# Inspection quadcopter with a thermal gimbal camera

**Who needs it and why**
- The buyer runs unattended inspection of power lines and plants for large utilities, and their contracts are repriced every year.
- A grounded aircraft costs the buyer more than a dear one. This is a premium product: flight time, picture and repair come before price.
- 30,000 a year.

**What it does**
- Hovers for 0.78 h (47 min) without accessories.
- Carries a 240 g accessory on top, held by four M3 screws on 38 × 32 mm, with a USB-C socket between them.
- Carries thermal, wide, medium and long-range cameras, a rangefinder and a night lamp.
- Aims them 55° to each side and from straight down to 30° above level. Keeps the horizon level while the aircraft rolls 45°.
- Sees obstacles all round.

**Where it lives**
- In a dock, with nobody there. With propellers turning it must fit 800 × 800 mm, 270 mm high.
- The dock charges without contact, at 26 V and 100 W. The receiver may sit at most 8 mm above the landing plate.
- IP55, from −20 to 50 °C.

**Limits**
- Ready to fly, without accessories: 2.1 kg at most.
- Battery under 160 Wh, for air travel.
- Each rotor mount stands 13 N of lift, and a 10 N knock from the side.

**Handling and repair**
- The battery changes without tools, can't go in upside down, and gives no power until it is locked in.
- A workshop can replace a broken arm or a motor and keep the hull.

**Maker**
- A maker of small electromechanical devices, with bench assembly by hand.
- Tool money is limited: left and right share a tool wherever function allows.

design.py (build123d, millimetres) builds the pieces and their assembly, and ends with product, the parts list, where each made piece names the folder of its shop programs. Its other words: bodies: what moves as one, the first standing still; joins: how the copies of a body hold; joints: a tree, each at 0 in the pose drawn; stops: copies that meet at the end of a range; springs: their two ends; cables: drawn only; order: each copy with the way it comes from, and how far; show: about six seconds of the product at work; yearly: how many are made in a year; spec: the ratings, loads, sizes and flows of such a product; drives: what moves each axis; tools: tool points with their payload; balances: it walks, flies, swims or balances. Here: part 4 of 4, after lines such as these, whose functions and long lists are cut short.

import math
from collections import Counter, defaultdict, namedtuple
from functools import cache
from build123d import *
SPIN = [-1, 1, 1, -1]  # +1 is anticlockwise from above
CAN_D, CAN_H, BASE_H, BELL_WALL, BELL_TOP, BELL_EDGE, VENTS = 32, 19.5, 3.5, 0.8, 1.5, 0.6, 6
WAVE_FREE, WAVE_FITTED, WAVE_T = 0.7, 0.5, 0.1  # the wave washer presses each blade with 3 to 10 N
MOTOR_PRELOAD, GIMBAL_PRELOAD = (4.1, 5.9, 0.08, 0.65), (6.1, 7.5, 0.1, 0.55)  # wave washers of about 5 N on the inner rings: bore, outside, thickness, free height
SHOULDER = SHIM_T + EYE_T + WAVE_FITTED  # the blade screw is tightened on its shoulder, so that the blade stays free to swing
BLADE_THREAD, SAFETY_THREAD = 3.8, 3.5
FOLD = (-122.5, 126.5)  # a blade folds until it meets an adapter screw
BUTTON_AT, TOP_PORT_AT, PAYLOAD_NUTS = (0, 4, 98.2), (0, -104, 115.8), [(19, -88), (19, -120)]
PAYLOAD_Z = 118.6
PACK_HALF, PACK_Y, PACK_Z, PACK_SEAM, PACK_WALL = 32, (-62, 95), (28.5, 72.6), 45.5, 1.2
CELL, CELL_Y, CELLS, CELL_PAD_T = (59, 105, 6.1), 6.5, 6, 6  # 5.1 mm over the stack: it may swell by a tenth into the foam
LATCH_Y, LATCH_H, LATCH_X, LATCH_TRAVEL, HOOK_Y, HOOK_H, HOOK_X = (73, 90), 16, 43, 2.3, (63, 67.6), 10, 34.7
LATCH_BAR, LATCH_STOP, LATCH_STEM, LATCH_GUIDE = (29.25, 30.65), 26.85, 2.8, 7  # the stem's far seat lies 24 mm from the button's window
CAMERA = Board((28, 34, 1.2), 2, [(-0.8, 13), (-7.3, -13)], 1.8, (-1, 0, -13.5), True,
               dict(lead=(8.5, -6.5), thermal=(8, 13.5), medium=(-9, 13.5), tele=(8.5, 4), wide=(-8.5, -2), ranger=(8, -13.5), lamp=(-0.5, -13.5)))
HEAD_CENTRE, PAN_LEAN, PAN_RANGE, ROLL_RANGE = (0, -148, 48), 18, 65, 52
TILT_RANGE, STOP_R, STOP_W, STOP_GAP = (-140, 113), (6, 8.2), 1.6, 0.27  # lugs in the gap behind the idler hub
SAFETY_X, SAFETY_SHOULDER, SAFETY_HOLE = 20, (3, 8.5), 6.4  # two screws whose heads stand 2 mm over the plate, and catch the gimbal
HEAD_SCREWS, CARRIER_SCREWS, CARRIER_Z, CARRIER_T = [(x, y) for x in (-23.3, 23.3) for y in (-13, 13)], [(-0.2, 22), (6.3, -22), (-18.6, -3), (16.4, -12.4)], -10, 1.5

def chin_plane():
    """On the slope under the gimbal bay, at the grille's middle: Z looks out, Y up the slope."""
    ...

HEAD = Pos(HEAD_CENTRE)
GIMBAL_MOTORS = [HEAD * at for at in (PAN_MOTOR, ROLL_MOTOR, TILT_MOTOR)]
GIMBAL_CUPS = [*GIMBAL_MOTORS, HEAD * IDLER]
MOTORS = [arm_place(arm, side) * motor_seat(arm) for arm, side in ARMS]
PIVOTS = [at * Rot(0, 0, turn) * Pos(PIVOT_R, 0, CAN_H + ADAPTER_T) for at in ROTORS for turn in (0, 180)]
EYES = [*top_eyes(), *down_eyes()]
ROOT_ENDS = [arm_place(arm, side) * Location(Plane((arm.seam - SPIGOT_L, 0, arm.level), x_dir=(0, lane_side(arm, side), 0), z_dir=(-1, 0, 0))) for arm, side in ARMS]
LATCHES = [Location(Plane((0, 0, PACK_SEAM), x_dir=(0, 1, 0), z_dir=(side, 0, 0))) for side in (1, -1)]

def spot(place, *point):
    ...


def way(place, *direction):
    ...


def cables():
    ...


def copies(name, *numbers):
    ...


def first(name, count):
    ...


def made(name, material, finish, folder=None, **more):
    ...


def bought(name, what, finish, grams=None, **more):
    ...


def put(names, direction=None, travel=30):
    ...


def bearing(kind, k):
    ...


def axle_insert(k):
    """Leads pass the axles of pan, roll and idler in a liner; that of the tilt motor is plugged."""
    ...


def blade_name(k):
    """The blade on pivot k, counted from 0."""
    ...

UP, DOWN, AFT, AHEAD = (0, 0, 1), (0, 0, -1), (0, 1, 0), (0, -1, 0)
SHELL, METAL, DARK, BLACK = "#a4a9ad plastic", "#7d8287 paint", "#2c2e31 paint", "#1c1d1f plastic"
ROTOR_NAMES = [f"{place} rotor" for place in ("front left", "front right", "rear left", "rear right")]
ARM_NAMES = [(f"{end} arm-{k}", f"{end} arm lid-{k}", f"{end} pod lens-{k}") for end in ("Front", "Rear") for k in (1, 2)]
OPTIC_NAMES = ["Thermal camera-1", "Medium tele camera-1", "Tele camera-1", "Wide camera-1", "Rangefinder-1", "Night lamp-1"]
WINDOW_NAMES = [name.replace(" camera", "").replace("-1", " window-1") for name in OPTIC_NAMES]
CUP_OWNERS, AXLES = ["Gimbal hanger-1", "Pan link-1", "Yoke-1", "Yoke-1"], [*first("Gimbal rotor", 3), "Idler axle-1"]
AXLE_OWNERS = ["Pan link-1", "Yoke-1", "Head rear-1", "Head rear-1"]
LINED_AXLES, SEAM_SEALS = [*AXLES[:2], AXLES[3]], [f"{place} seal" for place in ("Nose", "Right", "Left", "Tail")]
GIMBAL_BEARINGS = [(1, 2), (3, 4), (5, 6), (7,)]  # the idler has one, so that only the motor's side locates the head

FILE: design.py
def pieces():
    rows = [
        made("Frame", "PA6-GF30", SHELL), made("Top cover", "PC-ABS", SHELL), made("Belly cover", "PC-ABS", SHELL), made("Deck", "PA6-GF30", BLACK), made("Grille", "PC-ABS", SHELL),
        made("Foot pad", "rubber EPDM", "dark grey rubber"), made("Port cover", "TPU", "#9a9fa3 plastic"), made("Lamp lens", "PC", "clear"), made("Lamp cap", "rubber EPDM", "black rubber"),
        *(made(name, "rubber EPDM", "black rubber") for name in ("Root seal", "Bulkhead seal")), made("Vent mesh", "fabric", "black fabric"), made("Buffer", "foam", "black foam"),
        *(made(name, "PA6-GF30", SHELL) for name in ("Front arm", "Front arm lid", "Rear arm", "Rear arm lid")),
        made("Front pod lens", "PC", "#35f06a plastic", "pod_lens"), made("Rear pod lens", "PC", "clear", "pod_lens"),
        made("Motor base", "aluminium 6061-T6", "black anodised aluminium"), made("Motor bell", "aluminium 6061-T6", "black anodised aluminium"), made("Motor shaft", "stainless steel 420", "stainless steel"),
        made("Propeller adapter", "aluminium A380", DARK), made("Clockwise blade", "PA6-GF30", "#45484c plastic", "blade_cw"), made("Anticlockwise blade", "PA6-GF30", "#45484c plastic", "blade_ccw"),
        *(made(name, "FR4", "green") for name in ("Main board", "Motor controller", "Power board", "Gimbal board", "Satellite board", "Battery board", "Camera board", "Angle sensor board", "Green lamp board", "White lamp board")),
        made("Heat sink", "aluminium A380", DARK), made("Controller heat sink", "aluminium A380", DARK), made("Tray gasket", "foam", "black foam"),
        made("Processor pad", "silicone", "#58b4e8 rubber"), made("Controller pad", "silicone", "#58b4e8 rubber"), made("Sensor pad", "foam", "black foam"), made("Cell pad", "foam", "black foam"),
        made("Board mount", "rubber EPDM", "black rubber"), made("Battery tray", "PC-ABS V0", "#8d9296 plastic"), made("Battery lid", "PC-ABS V0", "#8d9296 plastic"),
        made("Left latch", "acetal (POM)", "#6a6f73 plastic"), made("Right latch", "acetal (POM)", "#6a6f73 plastic"), made("Latch spring", "stainless steel 304", "stainless steel"),
        made("Damper plate", "aluminium 5052-H32", "black anodised aluminium"), made("Damper", "silicone", "black rubber"),
        *(made(name, "aluminium A380", METAL) for name in ("Gimbal hanger", "Pan link", "Yoke", "Head front", "Head rear")),
        *(made(name, "PC-ABS", "#7d8287 plastic") for name in ("Pan link cover", "Motor cap")), made("Yoke cover", "PC", "#7d8287 plastic"),
        made("Gimbal rotor", "aluminium 7075-T6", "aluminium"), made("Idler axle", "aluminium 7075-T6", "aluminium"), made("Optics carrier", "aluminium 5052-H32", "aluminium"),
        bought("Motor stator", "frameless brushless motor 2611, 12 slots 14 poles, 350 rpm/V, 24 V 14 A", "copper", 36),
        bought("Motor magnet ring", "frameless brushless motor 2611, 12 slots 14 poles, 350 rpm/V, 24 V 14 A", "steel", 15),
        bought("Gimbal stator", "frameless gimbal motor 1705, 12 slots 14 poles, 190 rpm/V, 36 ohms, 24 V 0.6 A", "copper", 4.6),
        bought("Gimbal magnet ring", "frameless gimbal motor 1705, 12 slots 14 poles, 190 rpm/V, 36 ohms, 24 V 0.6 A", "steel", 2),
        bought("Motor bearing outer ring", "flanged stainless ball bearing F684ZZ C3 4x9x4", "stainless steel", 0.8), bought("Motor bearing inner ring", "flanged stainless ball bearing F684ZZ C3 4x9x4", "stainless steel", 0.35),
        bought("Gimbal bearing outer ring", "flanged stainless ball bearing MF106ZZ C3 6x10x3", "stainless steel", 0.5), bought("Gimbal bearing inner ring", "flanged stainless ball bearing MF106ZZ C3 6x10x3", "stainless steel", 0.27),
        bought("Trim washer", "stainless washer 13x20x2", "stainless steel", 2.85), bought("Blade washer", "PTFE washer 5.1x9x0.3", "white plastic", 0.03, material="PTFE"), bought("Shaft clip", "DIN6799 3.2", "stainless steel"),
        *(bought(name, "stainless wave spring washer {}x{}x{}, free height {}".format(*size), "stainless steel", material="stainless spring steel 301", flexible=True)
          for name, size in (("Wave washer", (5.2, 8.5, WAVE_T, WAVE_FREE)), ("Motor preload washer", MOTOR_PRELOAD), ("Gimbal preload washer", GIMBAL_PRELOAD))),
        bought("Blade screw", "stainless shoulder screw M3, shoulder 5 x 4, with locking patch", "blackened steel", 1.4, threads=[{"male": True, "d": 3, "pitch": 0.5, "from": [0, 0, -SHOULDER], "to": [0, 0, -SHOULDER - BLADE_THREAD]}]),
        bought("Safety screw", "stainless shoulder screw M2, shoulder 3 x 8.5, large head, with locking patch", "stainless steel", 1,
               threads=[{"male": True, "d": 2, "pitch": 0.4, "from": [0, 0, -SAFETY_SHOULDER[1]], "to": [0, 0, -SAFETY_SHOULDER[1] - SAFETY_THREAD]}]),
        bought("Standoff", "self-clinching standoff M1.6 x 5", "stainless steel", 0.2, threads=[{"male": False, "d": 1.6, "pitch": 0.35, "from": [0, 0, CAMERA.at[2]], "to": [0, 0, CARRIER_Z + CARRIER_T]}]),
        *(bought(name, "nickel-plated copper cell tab 10 x 0.5", "nickel", material="copper") for name in ("Plus strap", "Minus strap")),
        bought("Vent patch", "self-adhesive vent membrane on polyester fabric, 4.5 mm", "white plastic", material="fabric"),
        *(bought(name, "form-in-place gasket bead of closed-cell polyurethane foam", "black foam", material="foam") for name in (*SEAM_SEALS, "Mouth seal")),
        *(bought(name, f"keyed, sealed wire-to-wire plug and socket, {poles}", BLACK, 1) for name, poles in (("Cover plug", "16 poles, 2 A"), ("Belly plug", "14 poles, 1 A"), ("Coil plug", "2 poles, 7 A"))),
        bought("Cell", "lithium NMC pouch cell 3.69 V 6768 mAh", "aluminium", 92), bought("Battery plug", "battery blade plug, 6 poles, 60 A", BLACK, 5), bought("Battery socket", "battery blade socket, 6 poles, 60 A", BLACK, 5),
        bought("Processor", "flight and vision processor module in its shield can, 3.3 V 8 W", "steel", 3), bought("Inertial unit", "inertial sensor module with barometer, 5 V", BLACK, 6),
        bought("Satellite antenna", "active helical multi-band RTK antenna, 35 dB, 3.3 V", "#c98f6b plastic", 14), bought("Radio antenna", "printed antenna 2.4 and 5.8 GHz", "green", 0.5),
        bought("Vision camera", "sealed fisheye camera module, 3.3 V", "black glass", 2), bought("Infrared sensor", "3D infrared distance sensor module, 3.3 V", BLACK, 3),
        bought("Charging coil", "tuned wireless charging coil on ferrite, 26 V 100 W", "copper", 22), bought("Fan", "sealed blower fan 35 x 35 x 7, 5 V 1 W", BLACK, 8),
        bought("USB-C socket", "sealed USB Type-C panel socket with lead", "steel", 1.5), bought("Power button", "sealed push button 9 mm, 30 V 0.1 A", "#6a6f73 plastic", 1.2),
        # The grommets are slit to take leads with their plugs on, and sealant fills them between the leads
        *(bought(name, what, "black rubber", 0.1, material="rubber EPDM") for name, what in (
            ("Tray grommet", "rubber grommet for a 7 mm hole, bore 2.8"), ("Floor grommet", "rubber grommet for an 8 mm hole, bore 5.2"), ("Lead bush", "rubber sleeve 2.7 x 4.8 x 3.5"))),
        bought("Axle plug", "silicone blanking plug 4.5 x 5", "black rubber", 0.08, material="silicone"), bought("Wire seal", "slit silicone wire seal 0.8 x 4 x 4", "black rubber", 0.05, material="silicone"),
        bought("Drain valve", "silicone duckbill valve for a 4.4 mm hole", "black rubber", 0.06, material="silicone"), bought("Coil lead seal", "silicone wire seal 4.8 x 3, two holes", "black rubber", 0.04, material="silicone"),
        bought("Axle liner", "nylon sleeving 3.65 x 3.95, 13.5 long", "white plastic", 0.03, material="PA6"), bought("Accessory nut", "INSERT M3x4", "brass"), bought("Board nut", "INSERT M2x3", "brass"),
        bought("Thermal camera", "thermal camera core 640 x 512, 3.3 V 1 W", BLACK, 18), bought("Medium tele camera", "camera module 48 MP 70 mm, 3.3 V", BLACK, 12), bought("Tele camera", "camera module 48 MP 168 mm, 3.3 V", BLACK, 17),
        bought("Wide camera", "camera module 48 MP 24 mm, 3.3 V", BLACK, 10), bought("Rangefinder", "laser rangefinder module 1800 m, 3.3 V", BLACK, 11), bought("Night lamp", "near-infrared lamp module, 3.3 V 1 W", BLACK, 4),
        bought("Thermal window", "germanium window 14.2 x 0.7", "#3f6f78 glass", 0.6, material="glass"),
        *(bought(name, "coated glass window 0.7 thick", tint, 0.4, material="glass") for name, tint in (
            ("Medium tele window", "#5c8a55 glass"), ("Tele window", "#5c8a55 glass"), ("Wide window", "#5c8a55 glass"), ("Rangefinder window", "#c9d2d6 glass"), ("Night lamp window", "#c9d2d6 glass"))),
        *(bought(f"{name} screw", size, "blackened steel") for size, names in {
            "TAPPING 2.2x9.5": ("Arm", "Nose", "Belly", "Controller", "Heat sink"), "TAPPING 2.2x8": ("Cover", "Cap", "Shoulder"), "TAPPING 2.2x6.5": ("Deck", "Board"), "ISO7380 M2.5x5": ("Motor",), "ISO4762 M2x5": ("Adapter",),
            "ISO7045 M2x4": ("Main board",), "ISO7045 M2x10": ("Fan",), "ISO7045 M1.6x5": ("Head",), "ISO7045 M1.6x4": ("Carrier", "Camera board")}.items() for name in names),
    ]
    return {name: row for entry in rows for name, row in entry.items()}


def bodies():
    cup = lambda k: [*copies("Gimbal bearing outer ring", *GIMBAL_BEARINGS[k - 1]), f"Motor cap-{k}", *([f"Gimbal stator-{k}", f"Angle sensor board-{k}"] if k < 4 else first("Trim washer", 2))]
    axle = lambda k: [*copies("Gimbal bearing inner ring", *GIMBAL_BEARINGS[k - 1]), AXLES[k - 1], axle_insert(k), *([f"Gimbal magnet ring-{k}", f"Gimbal preload washer-{k}"] if k < 4 else ["Wire seal-1"])]
    found = {
        "frame": ["Frame-1"],
        "battery": ["Battery tray-1", "Battery lid-1", *first("Cell", CELLS), "Cell pad-1", "Battery board-1", "Battery socket-1", "Plus strap-1", "Minus strap-1", "Vent patch-1", "Mouth seal-1", *first("Latch spring", 2)],
        "left latch": ["Left latch-1"], "right latch": ["Right latch-1"],
        "pan link": ["Pan link-1", "Pan link cover-1", *axle(1), *cup(2)],
        "yoke": ["Yoke-1", "Yoke cover-1", *axle(2), *cup(3), *cup(4)],
        "head": ["Head rear-1", "Head front-1", "Optics carrier-1", "Camera board-1", *OPTIC_NAMES, *WINDOW_NAMES, *first("Head screw", 4), *first("Carrier screw", 4), *first("Standoff", 2), *first("Camera board screw", 2), *axle(3), *axle(4)],
    }
    for k, name in enumerate(ROTOR_NAMES, 1):
        found[name] = [f"{piece}-{k}" for piece in ("Motor bell", "Motor magnet ring", "Motor shaft", "Motor preload washer", "Shaft clip", "Propeller adapter")]
        found[name] += [copy for piece in ("Motor bearing inner ring", "Adapter screw", "Blade screw", "Blade washer", "Wave washer") for copy in copies(piece, 2 * k - 1, 2 * k)]
    return {**found, **{f"blade {k + 1}": [blade_name(k)] for k in range(8)}}


def joins():
    # What is bonded is changed as a whole: an arm, the gimbal, a cover, the battery.
    # Foam and thermal pads hold by their own adhesive face, and sealant shuts the head's seam and pots the battery socket
    glued = [("Grille-1", "Belly cover-1"), ("Infrared sensor-1", "Belly cover-1"), ("Charging coil-1", "Belly cover-1"), ("Power button-1", "Top cover-1"), ("Sensor pad-1", "Deck-1"), ("Inertial unit-1", "Sensor pad-1"),
             ("Lamp lens-1", "Belly cover-1"), ("Lamp cap-1", "Belly cover-1"), ("Lamp lens-2", "Top cover-1"), *zip(first("White lamp board", 2), first("Lamp lens", 2)), *((name, "Belly cover-1") for name in first("Foot pad", 4)),
             *zip(first("USB-C socket", 3), ("Frame-1", "Frame-1", "Top cover-1")), *zip(first("Vision camera", 6), ["Top cover-1"] * 4 + ["Belly cover-1"] * 2),
             ("Processor pad-1", "Heat sink-1"), ("Controller pad-1", "Controller heat sink-1"), ("Tray gasket-1", "Heat sink-1"),
             *zip(first("Cell", CELLS), ["Battery tray-1", *first("Cell", CELLS - 1)]), ("Cell pad-1", f"Cell-{CELLS}"), ("Battery board-1", "Battery tray-1"), ("Battery socket-1", "Battery tray-1"),
             *((name, "Deck-1") for name in first("Board mount", 4)), *zip(first("Axle liner", 3), LINED_AXLES), ("Trim washer-1", "Yoke-1"), ("Trim washer-2", "Trim washer-1"),
             *((name, "Frame-1") for name in (*first("Vent mesh", 4), "Bulkhead seal-1", *(f"{seal}-1" for seal in SEAM_SEALS))), *((name, "Deck-1") for name in (*first("Buffer", 2), *first("Cover plug", 2))),
             ("Belly plug-1", "Heat sink-1"), ("Coil plug-1", "Heat sink-1"), ("Vent patch-1", "Battery tray-1"), ("Mouth seal-1", "Battery tray-1"),
             *((f"Gimbal bearing inner ring-{n}", axle) for axle, numbers in zip(AXLES, GIMBAL_BEARINGS) for n in numbers), *((f"Motor bearing inner ring-{k + 1}", f"Motor shaft-{k // 2 + 1}") for k in range(8)),
             ("Pan link cover-1", "Pan link-1"), ("Yoke cover-1", "Yoke-1"), *zip(first("Motor cap", 4), CUP_OWNERS), *zip(first("Gimbal stator", 3), CUP_OWNERS), *zip(first("Angle sensor board", 3), CUP_OWNERS),
             *zip(first("Gimbal magnet ring", 3), AXLES), *((name, "Optics carrier-1") for name in OPTIC_NAMES), *((name, "Head front-1") for name in WINDOW_NAMES)]
    # The knurled nuts are pressed in hot. Each axle is pressed as far as its own shoulder, with retaining compound, and every machine screw gets thread locker
    pressed = [*((name, "Top cover-1") for name in first("Accessory nut", 4)), *zip(first("Port cover", 3), ("Frame-1", "Frame-1", "Top cover-1")),
               *zip(AXLES, AXLE_OWNERS), *((f"Gimbal bearing outer ring-{n}", cup) for cup, numbers in zip(CUP_OWNERS, GIMBAL_BEARINGS) for n in numbers),
               *((name, "Frame-1") for name in (*first("Board nut", 4), *first("Drain valve", 3), "Coil lead seal-1")), *((name, "Optics carrier-1") for name in first("Standoff", 2)), ("Axle plug-1", AXLES[2]), ("Wire seal-1", "Axle liner-3")]
    for k, (channel, arm_lid, lens) in enumerate(ARM_NAMES, 1):
        glued += [(lens, arm_lid), (f"Green lamp board-{k}", arm_lid), (f"Radio antenna-{k}", channel), (f"Root seal-{k}", channel), (f"Motor stator-{k}", f"Motor base-{k}"), (f"Motor magnet ring-{k}", f"Motor bell-{k}")]
        pressed += [(f"Motor shaft-{k}", f"Motor bell-{k}"), (f"Lead bush-{k}", f"Motor base-{k}"), *((name, f"Motor base-{k}") for name in copies("Motor bearing outer ring", 2 * k - 1, 2 * k))]
    # Ultrasonic shear welds, drawn as they stand after the weld; the 0.25 mm of each tongue that melts away is left out
    welded = [(channel, arm_lid) for channel, arm_lid, _ in ARM_NAMES] + [("Battery lid-1", "Battery tray-1")]
    soldered = [("Processor-1", "Main board-1"), ("Battery plug-1", "Power board-1"), ("Battery socket-1", "Battery board-1"), ("Plus strap-1", "Battery board-1"), ("Minus strap-1", "Battery board-1"), ("Satellite antenna-1", "Satellite board-1")]
    return [[*names, how] for how, pairs in (("glue", glued), ("press", pressed), ("weld", welded), ("solder", soldered)) for names in pairs]

def joints():
    hinge = lambda name, on, moves, place, axis=UP, **more: {"name": name, "type": "hinge", "on": on, "moves": moves, "at": spot(place, 0, 0, 0), "axis": way(place, *axis), **more}
    latches = [{"name": name, "type": "slide", "on": "battery", "moves": name, "at": spot(at, sum(LATCH_Y) / 2, 0, PACK_HALF), "axis": way(at, *DOWN), "range": [0, LATCH_TRAVEL]} for name, at in zip(("left latch", "right latch"), LATCHES)]
    return [
        *(hinge(name, "frame", name, at * Pos(0, 0, CAN_H / 2), (0, 0, spin)) for name, at, spin in zip(ROTOR_NAMES, MOTORS, SPIN)),
        *(hinge(f"blade {k + 1}", ROTOR_NAMES[k // 2], f"blade {k + 1}", at * Pos(0, 0, SHOULDER / 2), (0, 0, SPIN[k // 2]), range=FOLD, holds_by=[f"Wave washer-{k + 1}", blade_name(k)])
          for k, at in enumerate(PIVOTS)),
        # At power-up each gimbal axis runs to both its stops, which tells the controller in which pole pair its angle sensors stand
        hinge("pan", "frame", "pan link", GIMBAL_MOTORS[0], range=[-PAN_RANGE, PAN_RANGE]),
        hinge("roll", "pan link", "yoke", GIMBAL_MOTORS[1], range=[-ROLL_RANGE, ROLL_RANGE]),
        hinge("tilt", "yoke", "head", HEAD, (-1, 0, 0), range=TILT_RANGE),
        {"name": "battery", "type": "slide", "on": "frame", "moves": "battery", "at": (0, 0, PACK_SEAM), "axis": AFT, "range": [0, 140], "comes_out": True, "after": {"left latch": LATCH_TRAVEL, "right latch": LATCH_TRAVEL}},
        *latches,
    ]


def arm_steps(k):
    """One motor, and the arm that carries it. The arm is welded first, and the motor is screwed on through the pod's slots."""
    channel, arm_lid, lens = ARM_NAMES[k - 1]
    up, down = way(MOTORS[k - 1], *UP), way(MOTORS[k - 1], *DOWN)
    return [
        {"group": f"bell {k}", "steps": [put(f"Motor bell-{k}"), put(f"Motor magnet ring-{k}", down), put(f"Motor shaft-{k}", up)]},
        {"group": f"motor {k}", "steps": [put(f"Motor base-{k}"), put(bearing("Motor", 2 * k - 1), down), put(bearing("Motor", 2 * k), up), put(f"Lead bush-{k}", down), put(f"Motor stator-{k}", up), put(f"@bell {k}", up),
                                          put(f"Motor preload washer-{k}", down, 10), put(f"Shaft clip-{k}", way(MOTORS[k - 1], -1, 0, 0), 20)]},
        {"group": f"lid {k}", "steps": [put(arm_lid), put(lens, UP), put(f"Green lamp board-{k}", UP)]},
        {"group": f"arm {k}", "steps": [put(channel), put(f"Radio antenna-{k}", DOWN), put(f"@lid {k}", DOWN), put(f"@motor {k}", up), put(copies("Motor screw", *range(4 * k - 3, 4 * k + 1)), down),
                                        put(f"Root seal-{k}", way(ROOT_ENDS[k - 1], *UP), 10)]},
    ]


def propeller_steps(k):
    up = way(MOTORS[k - 1], *UP)
    parts = [f"Propeller adapter-{k}", copies("Adapter screw", 2 * k - 1, 2 * k), copies("Blade washer", 2 * k - 1, 2 * k), [blade_name(2 * k - 2), blade_name(2 * k - 1)],
             copies("Wave washer", 2 * k - 1, 2 * k), copies("Blade screw", 2 * k - 1, 2 * k)]
    return [put(names, up, 15) for names in parts]


def gimbal_steps():
    out, inward = [way(at, *UP) for at in GIMBAL_CUPS], [way(at, *DOWN) for at in GIMBAL_CUPS]
    fit = lambda k: [put(bearing("Gimbal", 2 * k + 1), inward[k], 8), *([put(bearing("Gimbal", 2 * k + 2), out[k], 15), put(f"Gimbal stator-{k + 1}", out[k], 15)]
                                                                       if k < 3 else [put(name, out[k], 15) for name in first("Trim washer", 2)])]
    hang = lambda k, link, direction, travel: [put(f"Gimbal preload washer-{k + 1}", inward[k], 5), put(link, direction, travel), put(f"@rotor {k + 1}", out[k], 20)]
    shut = lambda k: [put(axle_insert(k + 1), out[k], 20), put(f"Angle sensor board-{k + 1}" if k < 3 else "Wire seal-1", out[k], 20), put(f"Motor cap-{k + 1}", out[k], 10)]
    return [
        *({"group": f"rotor {k + 1}", "steps": [put(AXLES[k]), put(f"Gimbal magnet ring-{k + 1}", inward[k], 15)]} for k in range(3)),
        {"group": "face", "steps": [put("Head front-1"), put(WINDOW_NAMES, AFT)]},
        # The optics are aligned, plugged and tried on their carrier, before it goes into the head
        {"group": "optics", "steps": [put("Optics carrier-1"), put(first("Standoff", 2), AHEAD), put(OPTIC_NAMES, AHEAD), put("Camera board-1", AFT), put(first("Camera board screw", 2), AFT)]},
        {"group": "head", "steps": [put("Head rear-1"), put("@optics", AHEAD, 40), put(first("Carrier screw", 4), AHEAD, 40), put("@face", AHEAD), put(first("Head screw", 4), AFT)]},
        {"group": "yoke", "steps": [put("Yoke-1"), *fit(2), *fit(3)]},
        {"group": "pan link", "steps": [put("Pan link-1"), *fit(1)]},
        # The axles of pan and roll are pressed before the head is in, while an anvil reaches the back of each link. The leads are then threaded from the head upward, and each cup is shut behind them
        {"group": "gimbal", "steps": [put("Gimbal hanger-1"), *fit(0), *hang(0, "@pan link", inward[0], 20), *hang(1, "@yoke", AHEAD, 25), *hang(2, "@head", AHEAD, 45), put(AXLES[3], out[3], 20),
                                      *shut(2), *shut(3), *shut(1), put("Yoke cover-1", DOWN), put("Pan link cover-1", (0, 0.7071, 0.7071)), *shut(0)]},
    ]


def order():
    sides = ((1, 0, 0), (-1, 0, 0))
    return [
        *(step for k in range(1, 5) for step in arm_steps(k)),
        *gimbal_steps(),
        {"group": "power", "steps": [put("Power board-1"), put("Battery plug-1", UP)]},
        {"group": "satellite", "steps": [put("Satellite board-1"), put("Satellite antenna-1", UP), put(first("Board mount", 4), DOWN, 12)]},
        {"group": "controller sink", "steps": [put("Controller heat sink-1"), put("Controller pad-1", DOWN)]},
        {"group": "main board", "steps": [put("Main board-1"), put("Processor-1", DOWN)]},
        {"group": "tray", "steps": [put("Heat sink-1"), put(first("Tray grommet", 2), DOWN), put("Processor pad-1", UP), put("Tray gasket-1", UP),
                                    put(["Fan-1", "Belly plug-1", "Coil plug-1"], DOWN), put(first("Fan screw", 2), DOWN)]},
        {"group": "deck", "steps": [put("Deck-1"), put(first("Buffer", 2), AFT, 15), put(first("Cover plug", 2), UP)]},
        {"group": "belly", "steps": [put("Belly cover-1"), put("Grille-1", way(chin_plane(), *DOWN)), put(["Charging coil-1", "Infrared sensor-1", "Lamp lens-1"], UP), put("White lamp board-1", UP), put("Lamp cap-1", UP),
                                     put([*copies("Vision camera", 5, 6), *first("Foot pad", 4)], DOWN)]},
        {"group": "cover", "steps": [put("Top cover-1"), put([*first("Accessory nut", 4), "Power button-1"], UP), put(["Lamp lens-2", "USB-C socket-3"], DOWN, 60), put("White lamp board-2", DOWN, 60),
                                     *(put(f"Vision camera-{k + 1}", way(EYES[k], *UP)) for k in range(4))]},
        {"group": "dampers", "steps": [put("Damper plate-1"), put(first("Damper", 4), DOWN, 15)]},
        {"group": "battery board", "steps": [put("Battery board-1"), put("Battery socket-1", AHEAD), put(["Plus strap-1", "Minus strap-1"], AFT)]},
        *({"group": f"latch {k}", "steps": [put(name), put(f"Latch spring-{k}", sides[2 - k])]} for k, name in ((1, "Left latch-1"), (2, "Right latch-1"))),
        {"group": "battery", "steps": [put("Battery tray-1"), put("Vent patch-1", UP), *(put(name, UP) for name in first("Cell", CELLS)), put("Cell pad-1", UP), put("@battery board", UP, 45), put("@latch 1", UP), put("@latch 2", UP),
                                       put("Battery lid-1", UP, 40), {"put": ["Mouth seal-1"], "in_place": "poured"}]},
        put("Frame-1"), *({"put": [f"{name}-1"], "in_place": "poured"} for name in SEAM_SEALS), put([*first("Floor grommet", 2), *first("Board nut", 4), *first("Drain valve", 3), "Coil lead seal-1"], DOWN),
        *({"put": [f"Vent mesh-{k + 1}"], "path": [[-10 * sides[k % 2][0], 0, 0], [0, 0, 70]]} for k in range(4)),
        *({"put": [f"USB-C socket-{k + 1}"], "path": [[-12 * side[0], 0, 0], [0, 0, 90]]} for k, side in enumerate(sides)),
        put("@power", UP, 90), put(copies("Board screw", 1, 2), UP, 90),
        put("@deck", UP, 90), put(first("Deck screw", 4), UP, 90),
        put(["Sensor pad-1", "Motor controller-1"], UP), put("Inertial unit-1", UP), put("@controller sink", UP), put(first("Controller screw", 4), UP),
        put("Gimbal board-1", UP), put(copies("Board screw", 3, 4), UP), put("@satellite", UP),
        *(put(f"@arm {k}", UP, 40) for k in range(1, 5)), put(first("Arm screw", 12), DOWN, 50),
        # All leads of the main board are plugged from below, before the tray covers them
        put("@main board", DOWN), put(first("Main board screw", 4), DOWN),
        put("@tray", DOWN), put(first("Heat sink screw", 6), DOWN), put("@belly", DOWN), put(first("Belly screw", 4), DOWN),
        {"put": ["@gimbal"], "turn": {"at": HEAD_CENTRE, "axis": way(GIMBAL_MOTORS[0], *UP), "angle": 80}, "path": [[0, 0, -27], [0, -90, 0]]},
        put("@dampers", UP), put(first("Safety screw", 2), UP), put("Bulkhead seal-1", UP),
        put("@cover", UP, 70), put([*first("Cover screw", 4), *first("Nose screw", 4), *first("Cap screw", 4)], UP, 50), put(first("Shoulder screw", 6), DOWN, 50),
        put("Port cover-1", sides[0]), put("Port cover-2", sides[1]), put("Port cover-3", UP),
        *(step for k in range(1, 5) for step in propeller_steps(k)),
        put("@battery", AFT, 160),
    ]


def spin_rotors(turns):
    return {name: 360 * turns for name in ROTOR_NAMES}


product = {
    "name": "Inspection quadcopter with thermal gimbal camera",
    "yearly": 30000,
    "pieces": pieces(),
    "bodies": bodies(),
    "joins": joins(),
    "joints": joints(),
    "drives": [
        *({"joint": name, "by": [f"Motor stator-{k}", f"Motor magnet ring-{k}"], "rated": 0.2, "peak": 0.35, "speed": 37800} for k, name in enumerate(ROTOR_NAMES, 1)),
        *({"joint": name, "by": [f"Gimbal stator-{k}", f"Gimbal magnet ring-{k}"], "rated": 0.015, "peak": 0.03, "speed": 100} for k, name in enumerate(("pan", "roll", "tilt"), 1)),
    ],
    "stops": [{"joint": f"{side.lower()} latch", "at": at, "between": [f"{side} latch-1", "Battery tray-1"]} for side in ("Left", "Right") for at in (0, LATCH_TRAVEL)]
    + [{"joint": f"blade {k + 1}", "at": at, "between": [blade_name(k), f"Adapter screw-{k // 2 * 2 + 1 + (at * SPIN[k // 2] * (-1) ** k > 0)}"]} for k in range(8) for at in FOLD]
    + [{"joint": "pan", "at": at, "between": ["Pan link-1", "Gimbal hanger-1"]} for at in (-PAN_RANGE, PAN_RANGE)]
    + [{"joint": "roll", "at": at, "between": ["Yoke-1", "Pan link-1"]} for at in (-ROLL_RANGE, ROLL_RANGE)]
    + [{"joint": "tilt", "at": at, "between": ["Head rear-1", "Yoke-1"]} for at in TILT_RANGE]
    + [{"joint": "battery", "at": 0, "between": ["Battery tray-1", "Frame-1"]}],
    "springs": [{"copy": f"Latch spring-{k + 1}", "from": ["battery", spot(at, sum(LATCH_Y) / 2, 0, LATCH_STOP)], "to": [name, spot(at, sum(LATCH_Y) / 2, 0, LATCH_X - PACK_WALL)]}
                for k, (name, at) in enumerate(zip(("left latch", "right latch"), LATCHES))],
    "tools": [{"on": "Top cover-1", "at": [0, TOP_PORT_AT[1], PAYLOAD_Z], "payload_kg": 0.24}],
    "balances": True,
    # Rails: 22.14 V, 60 A at most, from the six cells by their straps, through the battery board's 60 A fuse and switch and the 60 A blade plug to the power board.
    #   From there 22.14 V, 58 A to the motor controller (two 12 AWG leads), and 22.14 V, 2 A, fused at 3 A, to the main board.
    #   Main board: 5 V, 1.1 A of 3 (fan, belly lamp, inertial unit, satellite board and beacon), 3.3 V, 3 A (processor) and 3.3 V, 2 A (flight controller, vision cameras, infrared sensor).
    #   The payload port has a 5 V converter of its own for 1 A, behind a resettable fuse and a diode; the side ports take data only, and give no current.
    #   Motor controller: 12 V for its gate drivers and the pod lamps; 22.14 V, 2.2 A, fused at 3 A, to the gimbal board.
    #   Gimbal board: 22.14 V, 0.6 A at most for each motor, and 0.3 A to the camera board, which makes its own 3.3 V, 2 A.
    # Rotor motors: one three-phase bridge each on the motor controller, held to 14 A by its shunt, by the three-core lead in each arm; no encoder and no brake.
    # Pan, roll, tilt: one driver each on the gimbal board, by a lead through the hollow axles to that axis' angle sensor board, and a flex to its stator.
    #   The gimbal board closes its loop on the gyro of the camera board, whose lead also carries the video.
    # Sensors, antennas and ports: one lead each to the main board. The charging coil feeds the power board's rectifier, behind a 7 A fuse.
    # Start and stop: the power button's lead runs over main board and power board to the battery, where it boots the monitor; the battery's controller then closes or opens its switch, which cuts all drives.
    "cables": cables(),
    "order": order(),
    "show": [
        {"move": {**spin_rotors(3), "tilt": -20}, "seconds": 1, "steady": True},
        {"light": True, "move": {**spin_rotors(8), "pan": 55, "tilt": -85}, "seconds": 1.5, "steady": True},
        {"move": {**spin_rotors(14), "pan": -55, "roll": 25, "tilt": -30}, "seconds": 1.8, "steady": True},
        {"move": {**spin_rotors(18), "pan": 0, "roll": -25, "tilt": 0}, "seconds": 1.2, "steady": True},
        {"move": {**spin_rotors(20), "roll": 0}, "seconds": 0.5, "steady": True},
        {"move": {**spin_rotors(23), "tilt": 60}, "seconds": 0.8, "steady": True},
    ],
    # IP55: main board, battery and head are shut in. The hull has seals at seam, arm roots, bulkhead and battery mouth, mesh behind its vents and valves in its drains; nose and belly are wet, and drain.
    # Solder lands, the gimbal's sockets and its cable notches get sealant once their leads are in
    # The loads on the motors are full thrust, and a knock from the side.
    "spec": {"grams": 1850, "volts": 22.14, "watts": 191, "ip": 55, "run_hours": 0.78,
             "loads": [*({"on": f"Motor base-{k}", "newtons": 13, "way": UP} for k in range(1, 5)), *({"on": f"Motor base-{k}", "newtons": 10, "way": way(MOTORS[k - 1], 0, 1, 0)} for k in (1, 3))]},
}
